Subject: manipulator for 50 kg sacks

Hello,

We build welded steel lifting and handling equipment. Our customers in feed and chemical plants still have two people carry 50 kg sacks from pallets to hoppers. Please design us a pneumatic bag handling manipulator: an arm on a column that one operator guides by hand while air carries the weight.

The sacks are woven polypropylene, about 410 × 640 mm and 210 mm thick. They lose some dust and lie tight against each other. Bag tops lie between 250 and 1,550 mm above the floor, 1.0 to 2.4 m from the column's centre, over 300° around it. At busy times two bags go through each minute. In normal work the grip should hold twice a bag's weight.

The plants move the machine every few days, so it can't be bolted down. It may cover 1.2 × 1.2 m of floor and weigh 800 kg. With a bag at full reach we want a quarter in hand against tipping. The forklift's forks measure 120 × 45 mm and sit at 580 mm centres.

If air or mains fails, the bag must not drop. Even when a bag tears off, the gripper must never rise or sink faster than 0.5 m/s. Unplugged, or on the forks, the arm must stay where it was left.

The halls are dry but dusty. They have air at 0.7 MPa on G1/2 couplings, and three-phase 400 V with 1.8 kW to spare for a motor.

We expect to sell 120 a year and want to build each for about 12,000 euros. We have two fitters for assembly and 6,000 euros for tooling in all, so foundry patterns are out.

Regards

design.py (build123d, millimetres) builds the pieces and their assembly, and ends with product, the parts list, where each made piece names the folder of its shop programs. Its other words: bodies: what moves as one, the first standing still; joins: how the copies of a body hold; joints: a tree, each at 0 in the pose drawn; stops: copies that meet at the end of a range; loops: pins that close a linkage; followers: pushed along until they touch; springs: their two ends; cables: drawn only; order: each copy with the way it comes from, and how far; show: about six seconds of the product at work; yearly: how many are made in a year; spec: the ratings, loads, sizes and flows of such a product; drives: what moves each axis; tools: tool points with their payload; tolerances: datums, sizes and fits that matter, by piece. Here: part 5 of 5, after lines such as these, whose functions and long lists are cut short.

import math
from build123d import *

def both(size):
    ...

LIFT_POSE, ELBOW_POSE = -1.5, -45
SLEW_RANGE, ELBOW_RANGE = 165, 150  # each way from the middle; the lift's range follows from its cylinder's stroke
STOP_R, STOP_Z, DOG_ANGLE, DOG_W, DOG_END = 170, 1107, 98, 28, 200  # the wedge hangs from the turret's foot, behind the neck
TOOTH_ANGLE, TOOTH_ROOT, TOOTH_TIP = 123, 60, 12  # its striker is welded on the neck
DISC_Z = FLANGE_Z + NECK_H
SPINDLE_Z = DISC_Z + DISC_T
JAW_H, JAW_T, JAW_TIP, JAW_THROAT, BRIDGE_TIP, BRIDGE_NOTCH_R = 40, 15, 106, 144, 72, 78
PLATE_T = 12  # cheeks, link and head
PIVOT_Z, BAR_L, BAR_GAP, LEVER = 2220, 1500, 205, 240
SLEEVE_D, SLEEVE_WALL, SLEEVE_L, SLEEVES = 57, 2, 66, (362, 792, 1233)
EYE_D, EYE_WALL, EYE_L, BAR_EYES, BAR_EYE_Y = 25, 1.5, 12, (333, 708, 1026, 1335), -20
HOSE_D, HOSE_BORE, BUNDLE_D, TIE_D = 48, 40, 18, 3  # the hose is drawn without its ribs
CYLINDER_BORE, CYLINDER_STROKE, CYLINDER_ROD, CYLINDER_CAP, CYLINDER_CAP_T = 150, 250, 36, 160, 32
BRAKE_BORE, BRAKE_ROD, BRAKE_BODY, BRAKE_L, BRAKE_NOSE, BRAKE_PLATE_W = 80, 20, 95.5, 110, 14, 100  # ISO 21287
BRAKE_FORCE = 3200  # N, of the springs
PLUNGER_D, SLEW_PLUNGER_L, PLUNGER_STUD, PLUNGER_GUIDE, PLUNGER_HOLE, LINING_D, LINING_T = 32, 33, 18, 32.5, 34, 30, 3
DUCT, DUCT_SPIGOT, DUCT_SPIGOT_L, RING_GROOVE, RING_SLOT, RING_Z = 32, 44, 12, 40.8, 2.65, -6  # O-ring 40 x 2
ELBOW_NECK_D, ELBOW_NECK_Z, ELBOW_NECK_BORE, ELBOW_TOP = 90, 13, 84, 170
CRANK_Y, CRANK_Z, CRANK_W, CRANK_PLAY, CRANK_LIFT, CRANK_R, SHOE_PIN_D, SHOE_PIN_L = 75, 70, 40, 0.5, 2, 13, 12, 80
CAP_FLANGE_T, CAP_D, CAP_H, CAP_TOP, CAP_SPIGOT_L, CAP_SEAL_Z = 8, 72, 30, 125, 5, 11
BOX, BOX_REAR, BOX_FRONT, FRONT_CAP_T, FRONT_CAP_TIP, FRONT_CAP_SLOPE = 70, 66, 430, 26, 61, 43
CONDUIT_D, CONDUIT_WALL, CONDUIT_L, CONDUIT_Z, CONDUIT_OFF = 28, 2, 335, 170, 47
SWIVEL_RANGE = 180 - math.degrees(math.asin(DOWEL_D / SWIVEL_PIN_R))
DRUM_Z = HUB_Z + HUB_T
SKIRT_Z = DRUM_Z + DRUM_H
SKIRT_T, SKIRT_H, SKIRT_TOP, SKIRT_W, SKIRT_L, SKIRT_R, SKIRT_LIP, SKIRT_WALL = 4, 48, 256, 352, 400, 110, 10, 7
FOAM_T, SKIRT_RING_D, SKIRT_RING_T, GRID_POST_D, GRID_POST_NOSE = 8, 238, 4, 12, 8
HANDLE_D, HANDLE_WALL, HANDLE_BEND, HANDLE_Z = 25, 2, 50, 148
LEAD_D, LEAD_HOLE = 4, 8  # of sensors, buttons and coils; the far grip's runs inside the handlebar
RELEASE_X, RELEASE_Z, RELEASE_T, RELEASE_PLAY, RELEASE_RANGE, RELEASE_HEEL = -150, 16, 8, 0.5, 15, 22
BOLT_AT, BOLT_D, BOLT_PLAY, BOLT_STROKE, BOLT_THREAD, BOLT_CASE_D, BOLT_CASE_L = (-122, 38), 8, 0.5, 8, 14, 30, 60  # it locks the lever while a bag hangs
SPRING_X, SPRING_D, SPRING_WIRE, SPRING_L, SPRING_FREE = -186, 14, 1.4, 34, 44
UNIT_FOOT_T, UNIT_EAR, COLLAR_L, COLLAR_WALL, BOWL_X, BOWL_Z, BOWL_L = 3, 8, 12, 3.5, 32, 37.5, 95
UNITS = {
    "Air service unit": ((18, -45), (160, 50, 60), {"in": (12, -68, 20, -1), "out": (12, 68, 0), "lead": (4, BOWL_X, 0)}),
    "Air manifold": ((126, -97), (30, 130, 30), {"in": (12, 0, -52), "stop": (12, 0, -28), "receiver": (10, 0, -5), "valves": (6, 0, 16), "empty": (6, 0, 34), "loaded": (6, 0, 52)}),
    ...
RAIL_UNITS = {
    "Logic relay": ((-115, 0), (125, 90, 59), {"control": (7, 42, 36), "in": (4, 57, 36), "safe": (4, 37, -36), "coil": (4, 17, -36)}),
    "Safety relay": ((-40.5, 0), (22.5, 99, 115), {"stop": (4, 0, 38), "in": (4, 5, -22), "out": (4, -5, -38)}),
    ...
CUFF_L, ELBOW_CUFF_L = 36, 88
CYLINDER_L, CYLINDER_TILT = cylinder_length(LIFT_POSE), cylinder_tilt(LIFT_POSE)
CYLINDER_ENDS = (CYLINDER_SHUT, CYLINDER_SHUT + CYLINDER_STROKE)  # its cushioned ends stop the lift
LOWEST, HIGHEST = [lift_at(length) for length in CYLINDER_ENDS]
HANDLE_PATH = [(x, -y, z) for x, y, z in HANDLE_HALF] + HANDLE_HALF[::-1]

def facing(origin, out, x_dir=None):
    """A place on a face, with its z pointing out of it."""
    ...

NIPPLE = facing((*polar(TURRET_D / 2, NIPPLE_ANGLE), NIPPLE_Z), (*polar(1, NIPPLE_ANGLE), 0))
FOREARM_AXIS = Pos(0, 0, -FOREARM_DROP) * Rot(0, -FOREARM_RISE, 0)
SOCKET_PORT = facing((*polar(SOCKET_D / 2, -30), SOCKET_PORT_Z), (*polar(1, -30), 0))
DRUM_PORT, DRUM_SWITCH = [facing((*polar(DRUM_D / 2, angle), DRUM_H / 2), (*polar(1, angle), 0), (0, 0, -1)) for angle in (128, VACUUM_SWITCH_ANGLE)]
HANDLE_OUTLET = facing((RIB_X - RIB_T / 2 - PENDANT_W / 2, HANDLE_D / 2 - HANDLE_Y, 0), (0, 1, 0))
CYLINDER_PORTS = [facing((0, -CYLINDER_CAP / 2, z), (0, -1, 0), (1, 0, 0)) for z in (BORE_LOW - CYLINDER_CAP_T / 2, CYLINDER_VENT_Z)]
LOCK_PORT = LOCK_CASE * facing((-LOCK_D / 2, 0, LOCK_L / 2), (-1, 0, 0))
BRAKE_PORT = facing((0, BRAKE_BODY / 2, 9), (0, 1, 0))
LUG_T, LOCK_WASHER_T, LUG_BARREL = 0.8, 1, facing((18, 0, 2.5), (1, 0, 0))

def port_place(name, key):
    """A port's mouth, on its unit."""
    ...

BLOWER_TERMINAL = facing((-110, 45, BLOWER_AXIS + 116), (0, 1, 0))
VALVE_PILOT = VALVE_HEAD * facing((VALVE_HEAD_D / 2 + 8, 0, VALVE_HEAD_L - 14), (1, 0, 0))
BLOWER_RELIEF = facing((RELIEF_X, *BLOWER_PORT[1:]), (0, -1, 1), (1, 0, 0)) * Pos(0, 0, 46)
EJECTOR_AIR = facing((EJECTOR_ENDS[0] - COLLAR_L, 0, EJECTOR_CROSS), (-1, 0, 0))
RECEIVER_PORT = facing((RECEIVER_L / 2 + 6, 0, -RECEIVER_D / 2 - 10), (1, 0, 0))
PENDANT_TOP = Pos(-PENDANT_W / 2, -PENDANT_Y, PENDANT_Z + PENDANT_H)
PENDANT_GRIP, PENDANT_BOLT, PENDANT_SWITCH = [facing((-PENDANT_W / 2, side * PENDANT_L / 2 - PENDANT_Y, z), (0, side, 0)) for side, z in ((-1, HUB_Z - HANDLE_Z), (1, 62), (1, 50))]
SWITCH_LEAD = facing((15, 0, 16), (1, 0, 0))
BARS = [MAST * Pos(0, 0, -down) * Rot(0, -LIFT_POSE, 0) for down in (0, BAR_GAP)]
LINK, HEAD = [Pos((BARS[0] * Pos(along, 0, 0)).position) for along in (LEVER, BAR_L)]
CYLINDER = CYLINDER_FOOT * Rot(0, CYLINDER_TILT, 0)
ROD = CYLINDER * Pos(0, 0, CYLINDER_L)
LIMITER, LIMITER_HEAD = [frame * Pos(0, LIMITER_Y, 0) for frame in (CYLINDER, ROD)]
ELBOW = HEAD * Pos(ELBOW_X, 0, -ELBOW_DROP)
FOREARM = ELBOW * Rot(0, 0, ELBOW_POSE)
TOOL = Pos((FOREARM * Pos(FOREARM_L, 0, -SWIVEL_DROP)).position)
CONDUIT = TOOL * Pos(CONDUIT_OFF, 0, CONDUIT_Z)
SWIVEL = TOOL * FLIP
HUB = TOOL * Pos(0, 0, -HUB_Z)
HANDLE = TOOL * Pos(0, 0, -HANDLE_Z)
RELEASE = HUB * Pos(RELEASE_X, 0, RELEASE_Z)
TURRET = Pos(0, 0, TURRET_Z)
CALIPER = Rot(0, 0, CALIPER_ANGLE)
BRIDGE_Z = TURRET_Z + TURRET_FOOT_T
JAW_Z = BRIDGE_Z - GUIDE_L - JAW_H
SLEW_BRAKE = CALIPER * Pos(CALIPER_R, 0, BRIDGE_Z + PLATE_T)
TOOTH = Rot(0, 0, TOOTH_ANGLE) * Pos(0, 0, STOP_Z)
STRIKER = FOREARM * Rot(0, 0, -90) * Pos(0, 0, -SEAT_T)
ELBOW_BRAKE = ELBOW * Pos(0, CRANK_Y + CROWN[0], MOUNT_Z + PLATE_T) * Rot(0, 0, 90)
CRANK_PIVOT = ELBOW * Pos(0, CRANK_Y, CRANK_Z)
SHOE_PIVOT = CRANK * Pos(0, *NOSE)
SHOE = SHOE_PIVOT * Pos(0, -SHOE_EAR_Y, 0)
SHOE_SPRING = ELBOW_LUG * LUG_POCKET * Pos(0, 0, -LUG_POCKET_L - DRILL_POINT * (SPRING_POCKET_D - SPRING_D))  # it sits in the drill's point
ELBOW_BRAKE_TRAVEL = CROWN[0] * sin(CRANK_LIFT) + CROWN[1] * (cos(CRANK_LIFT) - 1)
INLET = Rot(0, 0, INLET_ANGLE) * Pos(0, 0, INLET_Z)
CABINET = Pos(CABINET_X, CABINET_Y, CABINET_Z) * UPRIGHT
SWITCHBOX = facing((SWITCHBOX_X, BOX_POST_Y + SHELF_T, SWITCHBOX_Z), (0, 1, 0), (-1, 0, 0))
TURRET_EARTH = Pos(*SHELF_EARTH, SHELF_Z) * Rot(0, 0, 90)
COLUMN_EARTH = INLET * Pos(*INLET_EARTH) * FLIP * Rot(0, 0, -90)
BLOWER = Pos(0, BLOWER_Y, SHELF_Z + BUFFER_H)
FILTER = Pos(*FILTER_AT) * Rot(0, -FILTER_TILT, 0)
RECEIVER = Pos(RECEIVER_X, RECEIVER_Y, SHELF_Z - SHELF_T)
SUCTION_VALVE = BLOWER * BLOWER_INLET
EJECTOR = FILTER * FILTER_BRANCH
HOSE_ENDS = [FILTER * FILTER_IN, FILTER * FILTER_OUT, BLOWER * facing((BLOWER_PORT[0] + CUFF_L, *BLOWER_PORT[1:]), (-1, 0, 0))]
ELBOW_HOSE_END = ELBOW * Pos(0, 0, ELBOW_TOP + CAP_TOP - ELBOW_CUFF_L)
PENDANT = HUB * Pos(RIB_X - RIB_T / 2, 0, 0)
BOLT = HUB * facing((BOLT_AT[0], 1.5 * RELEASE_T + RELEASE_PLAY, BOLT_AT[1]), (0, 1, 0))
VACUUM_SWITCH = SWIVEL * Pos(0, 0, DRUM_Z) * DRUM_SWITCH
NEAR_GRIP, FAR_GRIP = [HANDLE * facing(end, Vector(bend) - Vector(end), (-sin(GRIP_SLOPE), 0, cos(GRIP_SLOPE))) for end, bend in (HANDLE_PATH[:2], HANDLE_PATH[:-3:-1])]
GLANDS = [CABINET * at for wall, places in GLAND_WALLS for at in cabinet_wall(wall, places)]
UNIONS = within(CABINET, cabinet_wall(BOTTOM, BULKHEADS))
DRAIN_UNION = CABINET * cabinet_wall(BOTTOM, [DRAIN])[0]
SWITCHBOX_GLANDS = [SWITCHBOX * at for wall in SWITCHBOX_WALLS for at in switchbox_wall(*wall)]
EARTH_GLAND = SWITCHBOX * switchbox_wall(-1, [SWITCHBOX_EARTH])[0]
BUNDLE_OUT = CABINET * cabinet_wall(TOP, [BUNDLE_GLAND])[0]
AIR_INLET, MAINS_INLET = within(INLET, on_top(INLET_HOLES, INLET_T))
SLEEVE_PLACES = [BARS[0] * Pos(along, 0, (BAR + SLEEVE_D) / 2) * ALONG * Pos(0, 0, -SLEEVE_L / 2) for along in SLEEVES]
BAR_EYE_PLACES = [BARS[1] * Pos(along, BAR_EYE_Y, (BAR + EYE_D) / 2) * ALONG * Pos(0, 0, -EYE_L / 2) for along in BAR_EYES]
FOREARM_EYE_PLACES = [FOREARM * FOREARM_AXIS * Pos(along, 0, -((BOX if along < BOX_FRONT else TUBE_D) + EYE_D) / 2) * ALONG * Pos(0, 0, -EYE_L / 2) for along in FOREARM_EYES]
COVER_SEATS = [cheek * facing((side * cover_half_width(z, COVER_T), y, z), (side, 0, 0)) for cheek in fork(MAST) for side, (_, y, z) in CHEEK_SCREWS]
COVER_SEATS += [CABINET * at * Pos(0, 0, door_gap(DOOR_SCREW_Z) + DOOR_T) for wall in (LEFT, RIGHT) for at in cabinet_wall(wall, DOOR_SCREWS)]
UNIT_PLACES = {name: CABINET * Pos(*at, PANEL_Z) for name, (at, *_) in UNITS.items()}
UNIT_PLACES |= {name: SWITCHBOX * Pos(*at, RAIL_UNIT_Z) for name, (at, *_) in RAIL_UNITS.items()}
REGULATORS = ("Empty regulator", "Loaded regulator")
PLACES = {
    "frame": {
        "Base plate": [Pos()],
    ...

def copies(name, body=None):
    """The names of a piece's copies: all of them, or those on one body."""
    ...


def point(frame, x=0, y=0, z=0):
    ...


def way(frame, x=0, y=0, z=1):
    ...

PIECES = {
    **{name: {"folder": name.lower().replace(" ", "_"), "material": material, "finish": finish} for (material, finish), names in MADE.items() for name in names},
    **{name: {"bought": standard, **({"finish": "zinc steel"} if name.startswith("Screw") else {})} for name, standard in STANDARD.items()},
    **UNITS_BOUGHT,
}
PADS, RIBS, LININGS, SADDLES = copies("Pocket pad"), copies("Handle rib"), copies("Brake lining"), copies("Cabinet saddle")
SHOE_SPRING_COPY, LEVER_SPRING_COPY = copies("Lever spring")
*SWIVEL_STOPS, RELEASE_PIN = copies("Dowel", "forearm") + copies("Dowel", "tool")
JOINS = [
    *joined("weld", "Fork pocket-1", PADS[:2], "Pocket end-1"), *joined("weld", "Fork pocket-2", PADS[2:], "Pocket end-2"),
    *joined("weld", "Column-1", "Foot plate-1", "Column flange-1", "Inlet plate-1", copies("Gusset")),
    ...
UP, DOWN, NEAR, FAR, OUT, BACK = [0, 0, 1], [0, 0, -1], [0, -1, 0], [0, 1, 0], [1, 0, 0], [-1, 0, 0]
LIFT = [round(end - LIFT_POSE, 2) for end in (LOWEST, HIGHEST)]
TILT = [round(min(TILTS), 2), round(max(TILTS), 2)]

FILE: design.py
SLEW_POSE = 180 + DOG_ANGLE - TOOTH_ANGLE  # from the middle of its range, where the supply loop hangs on the inlet's side
SLEW, SWING, TWIST = [[round(end - pose, 2) for end in both(reach)] for reach, pose in ((SLEW_RANGE, SLEW_POSE), (ELBOW_RANGE, ELBOW_POSE), (SWIVEL_RANGE, 0))]
STROKE = [round(end - CYLINDER_L, 2) for end in CYLINDER_ENDS]
CALIPER_LIFT = DISC_Z - JAW_Z - JAW_T - LINING_T
SLEW_BRAKE_TRAVEL = BRIDGE_Z + CALIPER_LIFT + PLATE_T - BRAKE_NOSE - SLEW_PLUNGER_L - LINING_T - SPINDLE_Z
SUPPLY_MPA, PAYLOAD_KG = 0.6, 50
LIFT_FORCE = round(SUPPLY_MPA * math.pi / 4 * CYLINDER_BORE ** 2)
LIFT_TORQUE = round(LIFT_FORCE * CYLINDER_STROKE / 1000 / math.radians(HIGHEST - LOWEST))  # N m, the mean over the stroke
# At a friction of 0.35 the slew's two linings hold 275 N m. The elbow's crank gives 3.2 times the springs' force, 10.3 kN or 3 MPa on the lining;
# at 0.42, wrapped round 123 degrees of the collar, it holds 205 N m, which is 195 N at the grips
SHOE_ROCK = [-3.4, 0.85]  # until an edge of the lifted lining touches the housing or the collar


def joint(name, kind, on, moves, frame, axis, reach=None, **more):
    return {"name": name, "type": kind, "on": on, "moves": moves, "at": point(frame), "axis": axis, **({"range": reach} if reach else {}), **more}


JOINTS = [
    joint("slew", "hinge", "frame", "turret", TURRET, UP, SLEW),
    joint("lift", "hinge", "turret", "upper bar", BARS[0], NEAR, LIFT),
    joint("lower pivot", "hinge", "turret", "lower bar", BARS[1], NEAR, LIFT),
    joint("head pivot", "hinge", "upper bar", "head", HEAD, FAR, LIFT),
    joint("link pivot", "hinge", "upper bar", "link", LINK, FAR, LIFT),
    joint("cylinder pivot", "hinge", "turret", "cylinder", CYLINDER, FAR, TILT),
    joint("stroke", "slide", "cylinder", "rod", ROD, way(ROD), STROKE),
    joint("limiter pivot", "hinge", "turret", "limiter", LIMITER, FAR, TILT),
    joint("limiter stroke", "slide", "limiter", "limiter rod", LIMITER_HEAD, way(ROD), STROKE),
    joint("elbow", "hinge", "head", "forearm", ELBOW, UP, SWING),
    joint("swivel", "hinge", "forearm", "tool", TOOL, UP, TWIST),
    joint("bolt", "slide", "tool", "bolt", BOLT, FAR, [0, BOLT_STROKE]),
    joint("release", "hinge", "tool", "lever", RELEASE, NEAR, [0, RELEASE_RANGE], after={"bolt": BOLT_STROKE}),
    joint("caliper", "slide", "turret", "caliper", SLEW_BRAKE, UP, [0, CALIPER_LIFT], holds_by="load"),  # the brake's own thrust lifts it
    joint("slew brake", "slide", "caliper", "slew brake", SLEW_BRAKE, DOWN, [0, SLEW_BRAKE_TRAVEL], after={"caliper": CALIPER_LIFT}),
    joint("elbow brake", "slide", "head", "elbow brake", ELBOW_BRAKE, DOWN, [0, ELBOW_BRAKE_TRAVEL]),
    joint("crank", "hinge", "head", "crank", CRANK_PIVOT, BACK, [0, CRANK_LIFT]),
    joint("shoe", "hinge", "crank", "shoe", SHOE_PIVOT, OUT, SHOE_ROCK, holds_by=["Spring pin-1", "Brake crank-1"]),
]
STOPS = [{"joint": name, "at": at, "between": pair} for name, ends, pair in (
    *[("slew", [end], ["Stop tooth-1", damper]) for end, damper in zip(SLEW, copies("Stop damper", "turret"))],
    ("stroke", STROKE, ["Piston rod-1", "Lift cylinder-1"]),
    *[("elbow", [end], ["Stop post-1", damper]) for end, damper in zip(SWING[::-1], copies("Stop damper", "head"))],
    ("swivel", TWIST, SWIVEL_STOPS),
    ("bolt", [0, BOLT_STROKE], ["Lock bolt-1", "Lock solenoid-1"]),
    ("release", [0], ["Flap seal-1", "Handle hub-1"]),
    ("release", [RELEASE_RANGE], ["Release lever-1", "Handle hub-1"]),
    ("caliper", [0], ["Caliper bridge-1", "Turret foot-1"]),
    ("caliper", [CALIPER_LIFT], [LININGS[0], "Brake disc-1"]),
    ("slew brake", [0], ["Brake piston-1", "Brake cylinder-1"]),
    ("slew brake", [SLEW_BRAKE_TRAVEL], [LININGS[1], "Brake disc-1"]),
    ("elbow brake", [0], ["Brake piston-2", "Brake cylinder-2"]),
    ("crank", [CRANK_LIFT], ["Shoe lining-1", "Elbow spindle-1"]),
    *[("shoe", [end], ["Shoe lining-1", other]) for end, other in zip(SHOE_ROCK, ("Elbow housing-1", "Elbow spindle-1"))],
) for at in ends]
LOOPS = [{"between": pair, "at": point(frame), "axis": FAR} for pair, frame in (
    (["lower bar", "head"], HEAD * Pos(0, 0, -BAR_GAP)), (["lower bar", "link"], LINK * Pos(0, 0, -BAR_GAP)), (["rod", "link"], ROD), (["limiter rod", "link"], LIMITER_HEAD))]
DRIVES = [
    # The cylinder only balances the lift, which the hand moves; its brake is the rod lock in its front head
    {"joint": "lift", "by": ["Lift cylinder-1", "Piston rod-1"], "rated": LIFT_TORQUE, "peak": LIFT_TORQUE, "speed": 15, "brake": True},
    *[{"joint": name, "by": [f"Brake cylinder-{k}", f"Brake piston-{k}"], "rated": BRAKE_FORCE, "peak": BRAKE_FORCE, "speed": 50}
      for k, name in enumerate(("slew brake", "elbow brake"), 1)],
    {"joint": "bolt", "by": ["Lock solenoid-1", "Lock bolt-1"], "rated": 6, "peak": 6, "speed": 200},
]


# Hoses and cables
def leaving(body, frame, *heights):
    return [(body, point(frame, z=z), way(frame)) for z in heights]


def entering(body, frame, *heights):
    return [(body, point(frame, z=z), way(frame, z=-1)) for z in heights]


def via(body, *points, frame=Pos()):
    return [(body, point(frame, *at), None) for at in points]


def rounding(before, at, after):
    """The heading of a cable that rounds a point smoothly."""
    turn_in, turn_out = Vector(at) - Vector(before), Vector(after) - Vector(at)
    return (turn_in.normalized() * turn_out.length + turn_out.normalized() * turn_in.length).normalized()


def cable(d, finish, *legs):
    """Where a point has no heading of its own, the cable rounds it smoothly."""
    route = [stop for leg in legs for stop in leg]
    return {"d": d, "finish": finish, "through": [[body, at, heading or [round(v, 3) for v in rounding(route[k - 1][1], at, route[k + 1][1])]] for k, (body, at, heading) in enumerate(route)]}


def cable_tie(body, frame, d):
    """A nylon strap round a hose or bundle, drawn round and without its head"""
    return cable(TIE_D, "white plastic", *[leaving(body, frame * Rot(0, 0, angle) * facing(((d + TIE_D) / 2, 0, 0), (0, 1, 0)), 0) for angle in range(0, 361, 60)])


def tied(route, d=BUNDLE_D):
    """A tie at each point of a route, between its ends."""
    return [cable_tie(body, facing(at, rounding(before[1], at, after[1])), d) for before, (body, at, _), after in zip(route, route[1:], route[2:])]


def port(unit, key):
    return UNIT_PLACES[unit] * port_place(unit, key)


def on_panel(unit, key):
    """The frame of the cabinet or the switch box, a port's mouth in it, and the size of what plugs in."""
    frame = SWITCHBOX if unit in RAIL_UNITS else CABINET
    return frame, (frame.inverse() * port(unit, key)).position, (UNITS | RAIL_UNITS)[unit][2][key][0]


def rising(unit, key, height, toward):
    """Out of a port, and round a bend at a height over the units, to head for a place."""
    frame, at, d = on_panel(unit, key)
    run = Vector(*toward) - Vector(at.X, at.Y)
    bend = min(3 * d + 2, run.length / 2 - 1, height - at.Z)
    straight, crown = height - bend - at.Z, at + run.normalized() * bend
    return leaving("turret", port(unit, key), 0, *[straight] * (straight > 1)) + [("turret", point(frame, crown.X, crown.Y, height), way(frame, *run.normalized()))]


def jumper(finish, start, end, height):
    """An arch from one unit's face to another's."""
    (_, first, d), (_, last, _) = on_panel(*start), on_panel(*end)
    falling = [(body, at, [-v for v in heading]) for body, at, heading in rising(*end, height, (first.X, first.Y))[::-1]]
    return cable(d, finish, rising(*start, height, (last.X, last.Y)), falling)


def run_out(unit, key, height, *places):
    """From a port, level over the units through these places."""
    frame = on_panel(unit, key)[0]
    return rising(unit, key, height, places[0]) + via("turret", *[(*at, height) for at in places], frame=frame)


def in_handlebar(corners):
    """Along the tube's middle, from the far grip through both ends of each bend."""
    stops = []
    for before, corner, after in zip(corners, corners[1:], corners[2:]):
        arriving, onward = (Vector(corner) - Vector(before)).normalized(), (Vector(after) - Vector(corner)).normalized()
        tangent = HANDLE_BEND * math.tan(math.radians(arriving.get_angle(onward) / 2))
        stops += [("tool", point(HANDLE, *(Vector(corner) + heading * reach)), way(HANDLE, *heading)) for heading, reach in ((arriving, -tangent), (onward, tangent))]
    return stops


GLAND_IN, GLAND_OUT, UNION_IN, UNION_OUT, MAINS_BEND = -12, 30, -10, 66, 36
HOSE, SHEATH, AIR, WIRE, EARTH_WIRE = "black rubber", "#1c1c1e plastic", "#2a62c8 plastic", "#303030 plastic", "#7fb52a plastic"
CONTROL_GLAND, RECEIVER_GLAND, ROD_LOCK_GLAND, EJECTOR_GLAND, SUCTION_GLAND, BRAKE_GLAND, LOCK_GLAND = GLANDS
CONTROL_ENTRY, BLOWER_GLAND, MAINS_GLAND = SWITCHBOX_GLANDS
AIR_UNION, CYLINDER_UNION = UNIONS
LOCK_VALVE = CYLINDER * CYLINDER_PORTS[0]
SUPPLY_LOOP = ((-29, -110, 790), (-24, -98, 565), (-62, -92, 400), (-108, -10, 305), (-60, 92, 400))
MAST_LOOP = [*leaving("turret", BUNDLE_OUT, GLAND_OUT), *via("turret", (-45, -155, 1895), (-108, -85, 1975), (-112, -30, 2040), (-40, -20, 2074))]
BRAKE_SLEEVE = [*via("lower bar", (1384, -52, 2022), (1398, -66, 1968)), *via("head", (1450, -20, 1916))]
SLEEVE_END = ELBOW * facing((-112, 74, 50), (0.5, 0.8, 0.35))
ELBOW_LOOP = [*via("lower bar", (1385, -30, 2032), (1425, -62, 2030)), *via("head", (1472, -95, 1961), (1494, -115, 1874), (1515, -142, 1744)),
              *via("forearm", (1528, -95, 1655), (1560, -10, 1698), (1612, -12, 1778))]
AIR_JUMPERS = (
    (("Air service unit", "out"), ("Air manifold", "in"), 126),
    (("Air manifold", "stop"), ("Stop valve", "in"), 114),
    (("Air manifold", "empty"), ("Empty regulator", "in"), 100),
    (("Air manifold", "loaded"), ("Loaded regulator", "in"), 90),
    (("Air manifold", "valves"), ("Solenoid valves", "in"), 140),
    (("Empty regulator", "out"), ("Shuttle valve", "empty"), 90),
    (("Loaded regulator", "out"), ("Solenoid valves", "load in"), 96),
    (("Solenoid valves", "load out"), ("Shuttle valve", "loaded"), 122),
    (("Shuttle valve", "out"), ("Relay valve", "pilot"), 138),
    (("Relay valve", "gauge"), ("Pressure switch", "in"), 126),
)
WIRE_JUMPERS = (
    (("Junction box", "valves"), ("Solenoid valves", "lead"), 112),
    (("Junction box", "stop"), ("Stop valve", "lead"), 92),
    (("Junction box", "line"), ("Pressure switch", "lead"), 80),
    (("Junction box", "supply"), ("Air service unit", "lead"), 104),
    (("Terminal block", "out"), ("Motor switch", "in"), 130),
    (("Motor switch", "out"), ("Contactor", "in"), 126),
    (("Motor switch", "supply"), ("Power supply", "in"), 136),
    (("Power supply", "safety"), ("Safety relay", "in"), 144),
    (("Power supply", "logic"), ("Logic relay", "in"), 140),
    (("Safety relay", "out"), ("Logic relay", "safe"), 144),
    (("Logic relay", "coil"), ("Contactor", "coil"), 156),
)
CABLES = [
    # Vacuum: from the elbow's cap along the boom to the filter, and on to the suction valve at the blower
    cable(HOSE_D, HOSE, leaving("turret", HOSE_ENDS[0], CUFF_L), via("turret", (-276, 57, 1915), (-274, 48, 2045), (-234, 34, 2180), (-144, 18, 2276), (-17, 4, 2324)),
          via("upper bar", (110, 0, 2328)), *[leaving("upper bar", at, 0, SLEEVE_L) for at in SLEEVE_PLACES],
          via("upper bar", (1380, 0, 2310)), via("head", (1498, 0, 2360), (1588, 0, 2300)), entering("head", ELBOW_HOSE_END, ELBOW_CUFF_L)),
    cable(HOSE_D, HOSE, leaving("turret", HOSE_ENDS[1], CUFF_L), via("turret", (-418, 88, 1606), (-442, 170, 1545), (-392, 236, 1480)), entering("turret", HOSE_ENDS[2], CUFF_L)),
    # The bundle holds the pendant's cable and the elbow's brake line, which leaves it in a sleeve
    cable(BUNDLE_D, HOSE, leaving("turret", BUNDLE_OUT, GLAND_IN), MAST_LOOP,
          *[leaving("lower bar", at, EYE_L / 2) for at in BAR_EYE_PLACES], ELBOW_LOOP,
          *[leaving("forearm", at, EYE_L / 2) for at in FOREARM_EYE_PLACES[:2]], via("forearm", (BOX_FRONT, 0, -66), frame=FOREARM * FOREARM_AXIS),
          *[leaving("forearm", at, EYE_L / 2) for at in FOREARM_EYE_PLACES[2:]], via("forearm", (-50, 108, 700), (46, 44, 660), frame=TOOL),
          entering("forearm", CONDUIT, CONDUIT_L, 10)),
    cable(8, SHEATH, entering("forearm", CONDUIT, 10), via("forearm", (46, 26, 120), (40, 84, 50), frame=TOOL),  # with slack for the swivel
          via("tool", (84, 30, 4), (72, -84, 10), frame=TOOL), entering("tool", PENDANT * PENDANT_TOP, 0)),
    cable(12, HOSE, leaving("lower bar", BAR_EYE_PLACES[-1], EYE_L + 4), BRAKE_SLEEVE, leaving("head", SLEEVE_END, 0)),
    cable(6, SHEATH, leaving("head", SLEEVE_END, 0), via("head", (-100, 146, 86), frame=ELBOW), entering("head", ELBOW_BRAKE * BRAKE_PORT, 15)),
    *tied(MAST_LOOP), *tied(ELBOW_LOOP), *tied(BRAKE_SLEEVE, 12), *[cable_tie("upper bar", SLEEVE_PLACES[1] * Pos(0, 0, z), HOSE_D) for z in (-30, SLEEVE_L + 30)],

    # Leads on the gripper
    cable(LEAD_D, WIRE, leaving("tool", FAR_GRIP, 0), in_handlebar(HANDLE_PATH[:1:-1]), entering("tool", HANDLE * HANDLE_OUTLET * facing((0, 0, -HANDLE_D / 2 - 5), way(HANDLE_OUTLET.inverse(), 1, 0, 0)), 14),
          leaving("tool", HANDLE * HANDLE_OUTLET, -3), entering("tool", PENDANT * PENDANT_GRIP, 0)),
    cable(LEAD_D, WIRE, leaving("tool", BOLT, BOLT_CASE_L), via("tool", (-96, 96, 50), (-20, 84, 60), (62, 36, 62), (62, -50, 62), frame=HUB), entering("tool", PENDANT * PENDANT_BOLT, 0)),
    cable(LEAD_D, WIRE, leaving("tool", VACUUM_SWITCH * SWITCH_LEAD, 0), via("tool", (-110, 74, 12), (-76, 72, 36), (-20, 72, 48), (58, 34, 50), (58, -50, 50), frame=HUB),
          entering("tool", PENDANT * PENDANT_SWITCH, 0)),
    # Air and mains hang outside the stop's tooth, in a loop that lets the turret turn
    cable(12, SHEATH, leaving("turret", AIR_UNION, UNION_OUT), via("turret", (-49, -204, 1101)), via("frame", *SUPPLY_LOOP), leaving("frame", AIR_INLET, -20)),
    cable(10, SHEATH, leaving("turret", port("Terminal block", "mains"), 0), leaving("turret", MAINS_GLAND, -MAINS_BEND, GLAND_OUT),
          leaving("turret", facing((-152, 560, 1397), NEAR), 0), via("turret", (-130, 400, 1397), (-112, 140, 1397), (-108, -20, 1394), (-88, -110, 1335), (-80, -176, 1220), (-68, -197, 1101)),
          via("frame", *[(x - 3, y + 13, z + 6) if y < -50 else (x - 14, y, z + 14) for x, y, z in SUPPLY_LOOP]), leaving("frame", MAINS_INLET, -14)),
    # From the cabinet to the units on the turret
    cable(12, SHEATH, leaving("turret", CYLINDER_UNION, UNION_OUT), via("turret", (8, -170, 1246)), entering("cylinder", LOCK_VALVE * facing((0, 0, 16), (-1, 0, 0)), 36)),
    cable(6, SHEATH, run_out("Solenoid valves", "lock valve", 134, (144, -50), (108, -128)), leaving("turret", LOCK_GLAND, GLAND_IN, GLAND_OUT),
          via("turret", (165, -180, 1298)), entering("cylinder", LOCK_VALVE, 44)),
    cable(6, SHEATH, run_out("Solenoid valves", "rod lock", 96, (86, 140)), leaving("turret", ROD_LOCK_GLAND, GLAND_IN, GLAND_OUT),
          via("turret", (118, -160, 1806), (150, -100, 1770), (122, 0, 1716), (104, 84, 1674)), entering("cylinder", CYLINDER * LOCK_PORT, 15)),
    cable(6, SHEATH, run_out("Solenoid valves", "slew brake", 136, (-66, -34), (-112, -126)), leaving("turret", BRAKE_GLAND, GLAND_IN, GLAND_OUT),
          via("turret", (-122, -150, 1280), (-156, -20, 1246)), entering("caliper", SLEW_BRAKE * BRAKE_PORT, 15)),
    cable(6, SHEATH, run_out("Solenoid valves", "suction", 120, (-16, 46), (-82, 38)), leaving("turret", SUCTION_GLAND, GLAND_IN, GLAND_OUT),
          via("turret", (-215, -186, 1564), (-270, -155, 1537), (-312, -100, 1590), (-326, -10, 1672), (-326, 66, 1690), (-312, 150, 1640), (-292, 182, 1560)),
          entering("turret", SUCTION_VALVE * VALVE_PILOT, 0)),
    cable(6, SHEATH, run_out("Solenoid valves", "ejector", 130, (94, 124), (20, 138), (-58, 132)), leaving("turret", EJECTOR_GLAND, GLAND_IN, GLAND_OUT),
          via("turret", (-84, -165, 1802), (-122, -70, 1772)), entering("turret", EJECTOR * EJECTOR_AIR, 0)),
    cable(11, SHEATH, leaving("turret", port("Junction box", "control"), 0), leaving("turret", CONTROL_GLAND, GLAND_IN, GLAND_OUT),
          via("turret", (-45, -160, 1818), (-92, -60, 1785), (-90, 120, 1722), (-40, 270, 1700), (-35, 480, 1712), (-35, 562, 1720)), entering("turret", CONTROL_ENTRY, GLAND_OUT, GLAND_IN)),
    cable(10, SHEATH, leaving("turret", port("Air manifold", "receiver"), 0), via("turret", (108, -66, 120), (84, 12, 112), (38, 118, 82), frame=CABINET), leaving("turret", RECEIVER_GLAND, GLAND_IN, GLAND_OUT),
          via("turret", (105, -145, 1818), (162, -90, 1788), (104, -10, 1745), (100, 90, 1600), (112, 190, 1410), (60, 248, 1326)), entering("turret", RECEIVER * RECEIVER_PORT, 0)),
    # Inside the cabinet
    cable(12, AIR, entering("turret", AIR_UNION, UNION_IN), entering("turret", port("Air service unit", "in"), 0)),
    cable(12, AIR, leaving("turret", port("Stop valve", "out"), 0), entering("turret", port("Relay valve", "in"), 0)),
    cable(12, AIR, leaving("turret", port("Relay valve", "out"), 0), leaving("turret", CYLINDER_UNION, UNION_IN)),
    cable(6, AIR, leaving("turret", UNIT_PLACES["Air service unit"] * facing((BOWL_X, -UNITS["Air service unit"][1][1] / 2, BOWL_Z), (0, -1, 0)), BOWL_L + 6), leaving("turret", DRAIN_UNION, UNION_IN)),
    cable(6, AIR, run_out("Solenoid valves", "elbow brake", 94, (18, 138)), leaving("turret", BUNDLE_OUT * Pos(4, 0, 0), GLAND_IN)),
    cable(8, SHEATH, leaving("turret", port("Junction box", "pendant"), 0), leaving("turret", BUNDLE_OUT * Pos(-4, 0, 0), GLAND_IN)),
    *[jumper(AIR, *ends) for ends in AIR_JUMPERS],
    # Wires between the units of the cabinet and of the switch box; there the control cable parts for the two relays
    *[jumper(WIRE, *ends) for ends in WIRE_JUMPERS],
    cable(7, WIRE, leaving("turret", port("Logic relay", "control"), 0), leaving("turret", CONTROL_ENTRY * Pos(-2, 0, 0), -24, GLAND_IN)),
    cable(4, WIRE, run_out("Safety relay", "stop", 164, (-70, 48)), leaving("turret", CONTROL_ENTRY * Pos(3.5, 0, 0), GLAND_IN)),
    cable(10, SHEATH, leaving("turret", port("Contactor", "blower"), 0), leaving("turret", BLOWER_GLAND, -MAINS_BEND, GLAND_OUT),
          via("turret", (-198, 610, 1716), (-122, 442, 1698)), entering("turret", BLOWER * BLOWER_TERMINAL, 0)),
    # Earth bonds of the turret and the column
    cable(3, EARTH_WIRE, run_out("Terminal block", "earth", 122, (24, -56)), leaving("turret", EARTH_GLAND, GLAND_IN, GLAND_OUT),
          via("turret", (-104, 574, 1402)), entering("turret", TURRET_EARTH * LUG_BARREL, 0)),
    cable(3, EARTH_WIRE, leaving("frame", COLUMN_EARTH * LUG_BARREL, 0), via("frame", (88, 42, -14), (102, 38, -42), frame=INLET), leaving("frame", MAINS_INLET * Pos(0, 3, 0), -14)),
]


# Order of assembly
def put(what, side=None, travel=60, path=None):
    step = {"put": [what] if isinstance(what, str) else what}
    return {**step, "path": path} if path else {**step, "from": side, "travel": travel} if side else step


def group(name, *steps):
    return {"group": name, "steps": list(steps)}


def one_by_one(names, side, travel):
    return [put(copy, side, travel) for copy in names]


def from_both_sides(pairs, travel=60):
    return put(pairs[0::2], NEAR, travel), put(pairs[1::2], FAR, travel)


def pushed_in(body, k):
    """A pin gets its near washer and screw on the bench, and is pushed in by that head."""
    pin, washer, screw = (copies("Pivot pin", body) + copies("Cylinder pin", body))[k], *[copies(name, body)[2 * k] for name in ("Pin washer", "Screw M10x20")]
    return [group(f"{body} pin {k + 1}", put(pin), put(washer, NEAR), put(screw, NEAR)), put(f"@{body} pin {k + 1}", NEAR, 140 if k < 2 else 200)]


def clamped(body, k):
    return [put(copies(name, body)[2 * k + 1], FAR) for name in ("Pin washer", "Screw M10x20")]


def pin_in(body, *numbers):
    return [step for k in numbers for step in pushed_in(body, k) + clamped(body, k)]


def build_bar(body, k, guides, bushes):
    def carried(name, per_pivot):
        return [copy for owner in ("turret", "link", "head") for copy in copies(name, owner)[k * per_pivot:(k + 1) * per_pivot]]

    outer, inner, clips, axis = copies("Pivot bearing outer", body), carried("Pivot bearing inner", 2), copies("Circlip", body), BARS[k]
    return group(body, put(copies("Parallel bar", body)), put(copies("Pivot boss", body), NEAR, 120),
                 put(copies("Bar cap", body), way(axis, -1, 0, 0)), put(guides, way(axis)), *each_along(copies(bushes, body), PLACES[body][bushes], 80),
                 put(clips[1::2], FAR), *[put([outer[n], inner[n]], FAR) for n in (1, 3, 5)], put(carried("Bearing spacer", 1), NEAR, 100),
                 put(clips[0::2], NEAR), *[put([outer[n], inner[n]], NEAR) for n in (0, 2, 4)], *from_both_sides(carried("Side ring", 2)))


def build_brake(k, frame, *on_the_rod):
    return group(f"brake {k}", put([f"Brake cylinder-{k}", f"Brake piston-{k}"]), *one_by_one(on_the_rod, DOWN, 60), put(f"Brake fitting-{k}", way(frame * BRAKE_PORT)))


def each_along(names, places, travel=60, z=1):
    """Copies that come in along their own axes."""
    return [put(copy, way(at, z=z), travel) for copy, at in zip(names, places)]


def earth_lug(k, frame):
    return one_by_one([f"Earth lug-{k}", f"Lock washer M5-{k}", f"Screw M5x10-{k}"], way(frame), 20)


def bearing(kind, k):
    """The cup is pressed home first, and the cone laid in after it; both rings stand in one step"""
    return [f"{kind} bearing cup-{k}", f"{kind} bearing cone-{k}"]


WASHERS, BUFFER_NUTS, (*FLANGE_NUTS, TAPPET_NUT) = copies("Washer M12"), copies("Lock nut M8"), copies("Nut M12")
GLAND_COPIES, GLAND_NUTS, PANEL_SCREWS, BRACKET_SCREWS = copies("Cable gland"), copies("Lock nut M20", "turret"), copies("Screw M6x25", "turret"), copies("Screw M4x8")
IN_CABINET = len(GLANDS) + len(UNIONS) + 1  # of the lock nuts
FOREARM_UP, FOREARM_OUT = way(FOREARM * FOREARM_AXIS), way(FOREARM * FOREARM_AXIS, 1, 0, 0)
ROD_UP, ROD_DOWN, CALIPER_OUT = way(ROD), way(ROD, z=-1), way(CALIPER, 1, 0, 0)
# Each weldment is welded, bored and painted before any bought piece goes into it; the paint has no step here
ORDER = [
    # Base and column
    put("Base plate-1"),
    group("left pocket", put("Fork pocket-1"), put(PADS[:2], DOWN), put("Pocket end-1", FAR)),
    group("right pocket", put("Fork pocket-2"), put(PADS[2:], DOWN), put("Pocket end-2", FAR)),
    put("@left pocket", UP), put("@right pocket", UP), put(WASHERS[:8], UP, 90), put(copies("Bolt M12x30", "frame"), UP, 110),
    group("column", put("Foot plate-1"), put("Column-1", UP), *[put(copy, way(at, 1, 1, 0), 200) for copy, at in zip(copies("Gusset"), PLACES["frame"]["Gusset"])],
          put("Column flange-1", UP), put("Inlet plate-1", way(INLET, 1, 0, 0), 100),
          put(["Air inlet-1", "Mains inlet-1"], UP), put(copies("Lock nut M20", "frame"), DOWN), *earth_lug(1, COLUMN_EARTH)),
    put("@column", UP, 100), put(copies("Washer M16"), UP), put(copies("Bolt M16x45"), UP, 80),
    group("spindle", put("Slew neck-1"), put("Stop tooth-1", way(TOOTH, 1, 0, 0)), put("Brake disc-1", UP), put(copies("Dowel", "frame"), UP), put("Slew spindle-1", UP, 200), put("Slew nut-1", DOWN)),
    put("@spindle", UP), *one_by_one(copies("Bolt M12x50"), DOWN, 70), *one_by_one(WASHERS[8:], UP, 22), *one_by_one(FLANGE_NUTS, UP, 22),
    # Turret and mast
    group("turret", put("Slew housing-1"), put("Turret foot-1", DOWN), put("Stop hanger-1", DOWN), put("Stop dog-1", DOWN), put(copies("Clevis lug"), UP),
          *from_both_sides(SADDLES[:2], 100), put("Housing flange-1", UP), put("Grease nipple-1", way(NIPPLE)), put(bearing("Slew", 1), DOWN, 140), put("Slew seal-1", DOWN, 100),
          *each_along(copies("Stop damper", "turret"), PLACES["turret"]["Stop damper"], 20), put(copies("Bolt M20x55"), UP)),
    put("@turret", UP, 360), put("Slew spacer-1", UP, 260), put("Slew shim-1", UP, 100), put(bearing("Slew", 2), UP, 120), put("Slew nut-2", UP, 100),
    group("jaw", put("Caliper jaw-1"), put(LININGS[0], UP)),
    build_brake(1, SLEW_BRAKE, "Slew plunger-1", LININGS[1]),
    group("bridge", put("Caliper bridge-1"), put("@brake 1", UP), put(copies("Screw M10x25", "caliper"), DOWN)),
    put("@bridge", path=[[0, 0, 42], point(CALIPER, 120, 0, 0)]), put(copies("Caliper guide"), DOWN, 30), put("@jaw", CALIPER_OUT, 100), put(copies("Screw M10x80"), DOWN, 90),
    group("mast", put("Post flange-1"), put("Mast post-1", UP), *from_both_sides(SADDLES[2:], 100), put("Mast plate-1", UP), put(copies("Mast cheek"), UP)),
    put("@mast", UP), put(copies("Dowel", "turret"), UP, 40), *one_by_one(copies("Screw M10x30", "turret"), UP, 50),
    # Parallelogram
    build_bar("upper bar", 0, copies("Hose sleeve"), "Sleeve bush"), build_bar("lower bar", 1, copies("Cable eye", "lower bar"), "Eye bush"),
    put("@lower bar", OUT, 160), *pin_in("turret", 1), put("@upper bar", OUT, 160), *pin_in("turret", 0),
    group("head", put("Elbow housing-1"), *from_both_sides(copies("Head plate")), put("Head web-1", OUT), put("Head strip-1", FAR),
          put(copies("Shoe lug"), FAR), put("Elbow lug-1", DOWN), *each_along(copies("Stop damper", "head"), PLACES["head"]["Stop damper"], 20),
          put("Elbow circlip-1", DOWN, 120), put("Elbow circlip-2", UP, 60), put("Backing ring-1", DOWN, 120), put("Backing ring-2", UP),
          put(bearing("Wrist", 1), DOWN, 120), put("Wrist seal-1", DOWN, 100)),
    put("@head", OUT, 160), *pin_in("head", 0, 1), *from_both_sides(copies("Link plate")), *pin_in("link", 0, 1),
    # Lift cylinder
    group("rod end", put(["Rod end-1", "Rod end ball-1"]), put("Jam nut M24-1", ROD_DOWN, 80)),
    group("cylinder", put(["Lift cylinder-1", "Piston rod-1"]), put(["Lock valve-1", "Exhaust silencer-1"], NEAR), put("Lock fitting-1", way(CYLINDER * LOCK_PORT)), put("@rod end", ROD_UP, 80)),
    put("@cylinder", OUT, 260), *pushed_in("turret", 2), put(copies("Eye spacer")[2:], OUT, 100), *pushed_in("link", 2), put(copies("Eye spacer")[:2], FAR, 80),
    put(["Speed limiter-1", "Limiter rod-1", *copies("Limiter ball")], FAR, 80), *clamped("turret", 2), *clamped("link", 2),
    # Elbow and forearm
    put(SHOE_SPRING_COPY, UP), put("Brake crank-1", UP, 120), put("Shoe pin-1", OUT, 100),
    group("shoe", put("Brake shoe-1"), put("Shoe lining-1", way(SHOE, 0, -1, 0))),
    put("@shoe", DOWN), put("Spring pin-1", OUT),
    group("elbow spindle", put("Elbow spindle-1"), put("O-ring-1", DOWN), put("Felt ring-1", UP, 160)),
    group("forearm tube", put("Forearm tube-1"), put("Front cap-1", [-v for v in FOREARM_OUT])),
    group("forearm", put("Forearm box-1"), put("Forearm seat-1", UP), put("Stop tongue-1", way(STRIKER, 1, 0, 0)), put("Stop post-1", UP),
          put("Rear cap-1", [-v for v in FOREARM_OUT]), put("@forearm tube", FOREARM_OUT),
          put(copies("Cable eye", "forearm"), [-v for v in FOREARM_UP]), put("Conduit lug-2", DOWN, 400), put("Conduit-1", DOWN, 460), put("Tie ring-2", NEAR),
          put("Conduit lug-1", DOWN, 200), put("Tie ring-1", NEAR), put("Tube socket-1", DOWN), put("Conduit bush-1", DOWN, 20), put("Conduit bush-2", UP, 20),
          put(copies("Eye bush", "forearm"), [-v for v in FOREARM_OUT], 20), put("Test plug-1", way(SOCKET_PORT)), put(copies("Bolt M6x45"), UP), put("@elbow spindle", UP), put(copies("Screw M8x25"), UP, 220)),
    put("@forearm", DOWN, 240), put("Elbow spacer-1", UP, 200), put("Wrist shim-1", UP, 200), put(bearing("Wrist", 2), UP, 200), put("Wrist nut-1", UP, 200),
    group("hose cap", put("Hose cap-1"), put("Duct seal-1", DOWN)),
    put("@hose cap", UP, 200), put(copies("Screw M5x16", "head"), UP, 200), put("Elbow cuff-1", UP, 160), put("Hose clamp-4", UP, 100),
    build_brake(2, ELBOW_BRAKE, TAPPET_NUT, *copies("Bolt M12x30", "elbow brake")),
    group("mount", put("Brake mount-1"), put("@brake 2", UP), put(copies("Screw M10x25", "head"), DOWN)),
    put("@mount", UP), put(copies("Screw M10x30", "head"), UP),
    # Swivel and gripper
    group("swivel body", put("Swivel body-1"), put(bearing("Wrist", 3), UP), put("Wrist seal-2", UP), put(SWIVEL_STOPS[1], UP)),
    group("swivel", put("Swivel spindle-1"), put("O-ring-2", UP), put(SWIVEL_STOPS[0], BACK), put("@swivel body", DOWN, 130),
          put("Swivel spacer-1", DOWN, 80), put("Wrist shim-2", DOWN, 80), put(bearing("Wrist", 4), DOWN, 80), put("Wrist nut-2", DOWN)),
    put("@swivel", DOWN), *one_by_one(copies("Screw M6x25", "forearm"), UP, 40),
    group("lever", put("Release lever-1"), put("Thumb bar-1", NEAR), put("Vent flap-1", DOWN), put("Flap seal-1", DOWN)),
    group("handle", put("Handle hub-1"), put(["Lever lug-1", "Lock lug-1"], UP), put("Handlebar-1", UP), put(RIBS[0::2], FAR, 40), put(RIBS[1::2], NEAR, 40),
          *each_along(["Grip-1", "Switch grip-1"], [NEAR_GRIP, FAR_GRIP], 130, -1), put("Lead bush-1", FAR, 20), put(copies("Screw M6x10", "tool"), UP), put(LEVER_SPRING_COPY, UP),
          put("@lever", UP, 140), put(RELEASE_PIN, NEAR, 40), put(["Lock solenoid-1", "Lock bolt-1"], FAR, 40), put("Pendant-1", UP, 80), put(copies("Screw M5x16", "tool"), OUT, 40)),
    group("tool neck", put("Tool neck-1"), put("Duct seal-2", UP)),
    put("@tool neck", DOWN), put("@handle", DOWN, 200), put("Suction drum-1", DOWN, 160), put("Test plug-2", way(SWIVEL * DRUM_PORT)),
    put(copies("Screw M8x120"), DOWN, 200), put("Vacuum switch-1", way(VACUUM_SWITCH), 20),
    group("skirt", put("Suction skirt-1"), put("Foam rim-1", DOWN)),
    put("@skirt", DOWN, 100), put("Skirt ring-1", DOWN, 100), put(copies("Grid post"), DOWN, 100), put("Bag grid-1", DOWN, 100), put(copies("Screw M5x40"), DOWN, 100),
    # Vacuum, air and controls
    group("shelf", put("Blower shelf-1"), put("Shelf back-1", NEAR), put(["Shelf gusset-1", "Shelf apron-1"], DOWN), put(["Filter arm-1", *copies("Box post")], UP), *earth_lug(2, TURRET_EARTH)),
    put("@shelf", FAR, 100), put(PANEL_SCREWS[4:], FAR, 40),
    put("Air receiver-1", BACK, 300), put(copies("Screw M8x16")[:2], UP), put("Dust filter-1", way(FILTER, -1, 0, 0), 200), put(copies("Screw M8x16")[2:], FAR),
    put("Vacuum ejector-1", OUT, 20), group("blower", put("Blower-1"), put("Suction valve-1", BACK, 120), put("Intake silencer-1", OUT, 30)),
    put(copies("Rubber buffer"), UP), put(BUFFER_NUTS[:4], DOWN, 25), put("@blower", path=[[0, 0, 30], [-500, 0, 0]]), put(BUFFER_NUTS[4:], UP, 20),
    put("Relief valve-1", way(BLOWER_RELIEF), 20), *each_along(copies("Hose cuff"), HOSE_ENDS), *each_along(copies("Hose clamp"), HOSE_ENDS),
    group("switch box", put("Switch box-1"), *each_along(GLAND_COPIES[len(GLANDS):] + ["Earth gland-1"], SWITCHBOX_GLANDS + [EARTH_GLAND]),
          *each_along(GLAND_NUTS[IN_CABINET:], PLACES["turret"]["Lock nut M20"][IN_CABINET:], 20), put("Lock nut M12-1", UP, 20),
          put("Mounting rail-1", FAR, 180), put(BRACKET_SCREWS[-2:], FAR, 180), put([f"{name}-1" for name in RAIL_UNITS], FAR, 180)),
    put("@switch box", FAR), put(copies("Screw M6x10", "turret"), FAR, 200), put("Switch box lid-1", FAR), put(copies("Screw M5x16", "turret"), FAR),
    group("cabinet", put("Cabinet-1"), *each_along(copies("Clinch nut"), PLACES["turret"]["Clinch nut"], 20), *each_along(GLAND_COPIES, GLANDS),
          put([*copies("Bulkhead union"), "Drain union-1"], DOWN), put("Bundle gland-1", UP), put("Lock nut M25-1", DOWN, 20),
          *each_along(GLAND_NUTS[:IN_CABINET], PLACES["turret"]["Lock nut M20"], 20)),
    put("@cabinet", NEAR, 100), put(copies("Backplate spacer"), NEAR, 140), put("Backplate-1", NEAR, 140), put(PANEL_SCREWS[:4], NEAR, 160),
    put([f"{name}-1" for name in UNITS if name not in REGULATORS] + copies("Regulator"), NEAR, 140), put(BRACKET_SCREWS[:-2], NEAR, 140),
    put("Cabinet cover-1", NEAR), *from_both_sides(copies("Mast cover")),
    *each_along(copies("Rubber washer"), COVER_SEATS, 30), *each_along(copies("Screw M4x10"), COVER_SEATS, 30),
    put("Bag-1", DOWN, 100),
]

product = {
    "name": "Pneumatic bag handling manipulator",
    "yearly": 120,
    "pieces": PIECES,
    "bodies": {body: [copy for name in carried for copy in copies(name, body)] for body, carried in PLACES.items()},
    "joins": JOINS,
    "joints": JOINTS,
    "stops": STOPS,
    "loops": LOOPS,
    "followers": [{"joint": "crank", "between": ["Brake crank-1", *copies("Bolt M12x30", "elbow brake")], "toward": -1}],
    "springs": [{"copy": LEVER_SPRING_COPY, "from": ["tool", point(HUB, SPRING_X)], "to": ["lever", point(HUB, SPRING_X, 0, SPRING_L)]},
                {"copy": SHOE_SPRING_COPY, "from": ["head", point(SHOE_SPRING)], "to": ["crank", point(SHOE_SPRING, z=SPRING_L)]}],
    "drives": DRIVES,
    "tolerances": {"together": [["Slew neck", "Brake disc"], ["Housing flange", "Post flange"]]},  # their dowel holes are reamed through both pieces at once
    "tools": [{"on": "Suction skirt-1", "at": point(SWIVEL, z=SKIRT_Z + SKIRT_H + FOAM_T), "payload_kg": PAYLOAD_KG}],
    # Air, 0.6 MPa and 370 l/min: inlet valve, supply loop, service unit with its pressure switch, manifold with check valve and receiver.
    #   Lift cylinder: stop valve, relay valve, 12 mm line, lock valve. The oil in the speed limiter keeps the gripper to 0.4 m/s, up and down, whatever the load and the air do.
    #   The relay's exhaust throttle is locked at a sinking speed of 0.35 m/s, under the limiter's, so a sinking bag hangs on the air and the line's pressure shows it.
    #   The relay's pilot comes through the shuttle valve: the empty regulator's 0.27 MPa, or the loaded regulator's 0.44 MPa while the load valve is on.
    #   The terminal's other five valves work the lock valve, the rod lock, both brakes together, the suction valve and the ejector, on 6 mm lines, the elbow's in the bundle.
    #   Without air or current the lock valve, the rod lock and both brakes close by their springs, so the arm stays where it is; on a fork lift two bolts also lock slew and swivel.
    # Mains, 3 x 400 V and 4.5 A, on 4 x 1.5 mm2, all in the sealed switch box: inlet plug, supply loop, terminal block, motor switch (fuses and isolator) with its handle on the lid.
    #   Blower: contactor and overload relay, which trips nothing else; its cable has 4 x 1.5 mm2, and 2 x 0.5 mm2 for its thermal cut-out. Earth: column, turret and blower.
    # 24 V and 2.5 A from the fused power supply, 1.2 A drawn; its buffer bridges a mains failure for 30 s.
    #   Control cable to the junction box, 30 x 0.25 mm2, 26 used: 9 inputs, 9 outputs, the stop button's 4, and two each for 24 V and 0 V.
    #   Pendant's cable, 16 x 0.25 mm2, 14 used: the stop button's 4, start, brake, rocker 2, vacuum 2, bolt, sounder, 24 V and 0 V.
    #   Safety relay: the stop button's two channels, and the start button as its reset. It feeds the outputs to the stop valve, the bolt and the load, lock and brake valves;
    #   contactor, suction, ejector and sounder stay fed after a stop.
    #   Logic relay, 12 of 16 inputs: start and brake buttons, the grip's rocker (2), vacuum switch (2), supply pressure, line pressure (2); and within the switch box
    #   safety relay, mains failure, and the overload relay in series with the blower's cut-out, in the contactor's lead.
    #   Logic relay, 10 outputs: stop valve, six solenoid valves, bolt, sounder; and within the switch box the contactor. Nothing starts when the mains come back.
    #   Start runs the blower, fills the line and opens the lock valve; a second later, with the cylinder at its balance, rod lock and brakes open.
    #   Lift on the rocker turns the suction valve to the pad, and switches the load valve on once the pad itself is under -18 kPa; that holds until set down is pressed.
    #   Set down, held, lets the bag sink. Only when it rests does the line stay under 0.31 MPa for 0.5 s; then the suction valve turns to its intake, the bolt draws back,
    #   and the other thumb can vent the pad.
    #   A loaded pad above -14 kPa, a blower trip or a mains failure sounds the sounder, starts the ejector and drops the load valve. Lift, slew and elbow stay free:
    #   the bag sinks at 0.35 m/s, in 4.6 s from the top, and the arm locks only when it rests. The ejector holds -10 kPa, or 780 N, on a sack that leaks 7 l/s.
    #   While a bag hangs, a supply under 0.55 MPa sounds the sounder and drops the load valve too: the blower holds the bag, and the receiver keeps the rod lock open until it rests.
    #   Stop, a supply under 0.55 MPa while no bag hangs, or a line under 0.2 MPa dumps the relay's air and locks lift, slew and elbow until the next start;
    #   the suction stays on, and the ejector still stands in for the blower.
    # Vacuum, -25 kPa on the grid's 0.078 m2, or 1900 N: blower, suction valve, filter, hose, both hollow spindles and the forearm, pad.
    #   Between bags the blower breathes through the suction valve's intake; on a tight bag, through the relief valve on its own inlet.
    # The cores of a cable, and the lines in the bundle, are drawn as one
    "cables": CABLES,
    "order": ORDER,
    "show": [
        {"move": {"lift": -28, "swivel": 30}, "seconds": 1.2},
        {"move": {"lift": 22, "elbow": 50}, "seconds": 1.5},
        {"move": {"slew": -60, "elbow": 110, "swivel": -60}, "seconds": 1.5},
        {"move": {"lift": -6}, "seconds": 0.8},
        {"move": {"caliper": CALIPER_LIFT, "slew brake": SLEW_BRAKE_TRAVEL, "elbow brake": ELBOW_BRAKE_TRAVEL, "bolt": BOLT_STROKE}, "seconds": 0.2},
        {"move": {"release": RELEASE_RANGE}, "seconds": 0.3},
        {"move": {"release": 0}, "seconds": 0.2},
        {"move": {"caliper": 0, "slew brake": 0, "elbow brake": 0, "bolt": 0}, "seconds": 0.2},
        {"move": {"slew": 0, "lift": 0, "elbow": 0, "swivel": 0}, "seconds": 1.4},
    ],
    "spec": {
        "grams": 655000,
        "volts": 400,
        "watts": 1800,
        "work": [{"drive": "stroke", "by": "fluid", "out": "lift", "travel": round(HIGHEST - LOWEST), "rated": LIFT_FORCE}],
        "flows": [{"of": "air", "bar": 0.25, "in": point(SWIVEL, z=DRUM_Z), "out": point(ELBOW, z=ELBOW_TOP + CAP_TOP - 10), "bore": DUCT - 2}],
    },
}
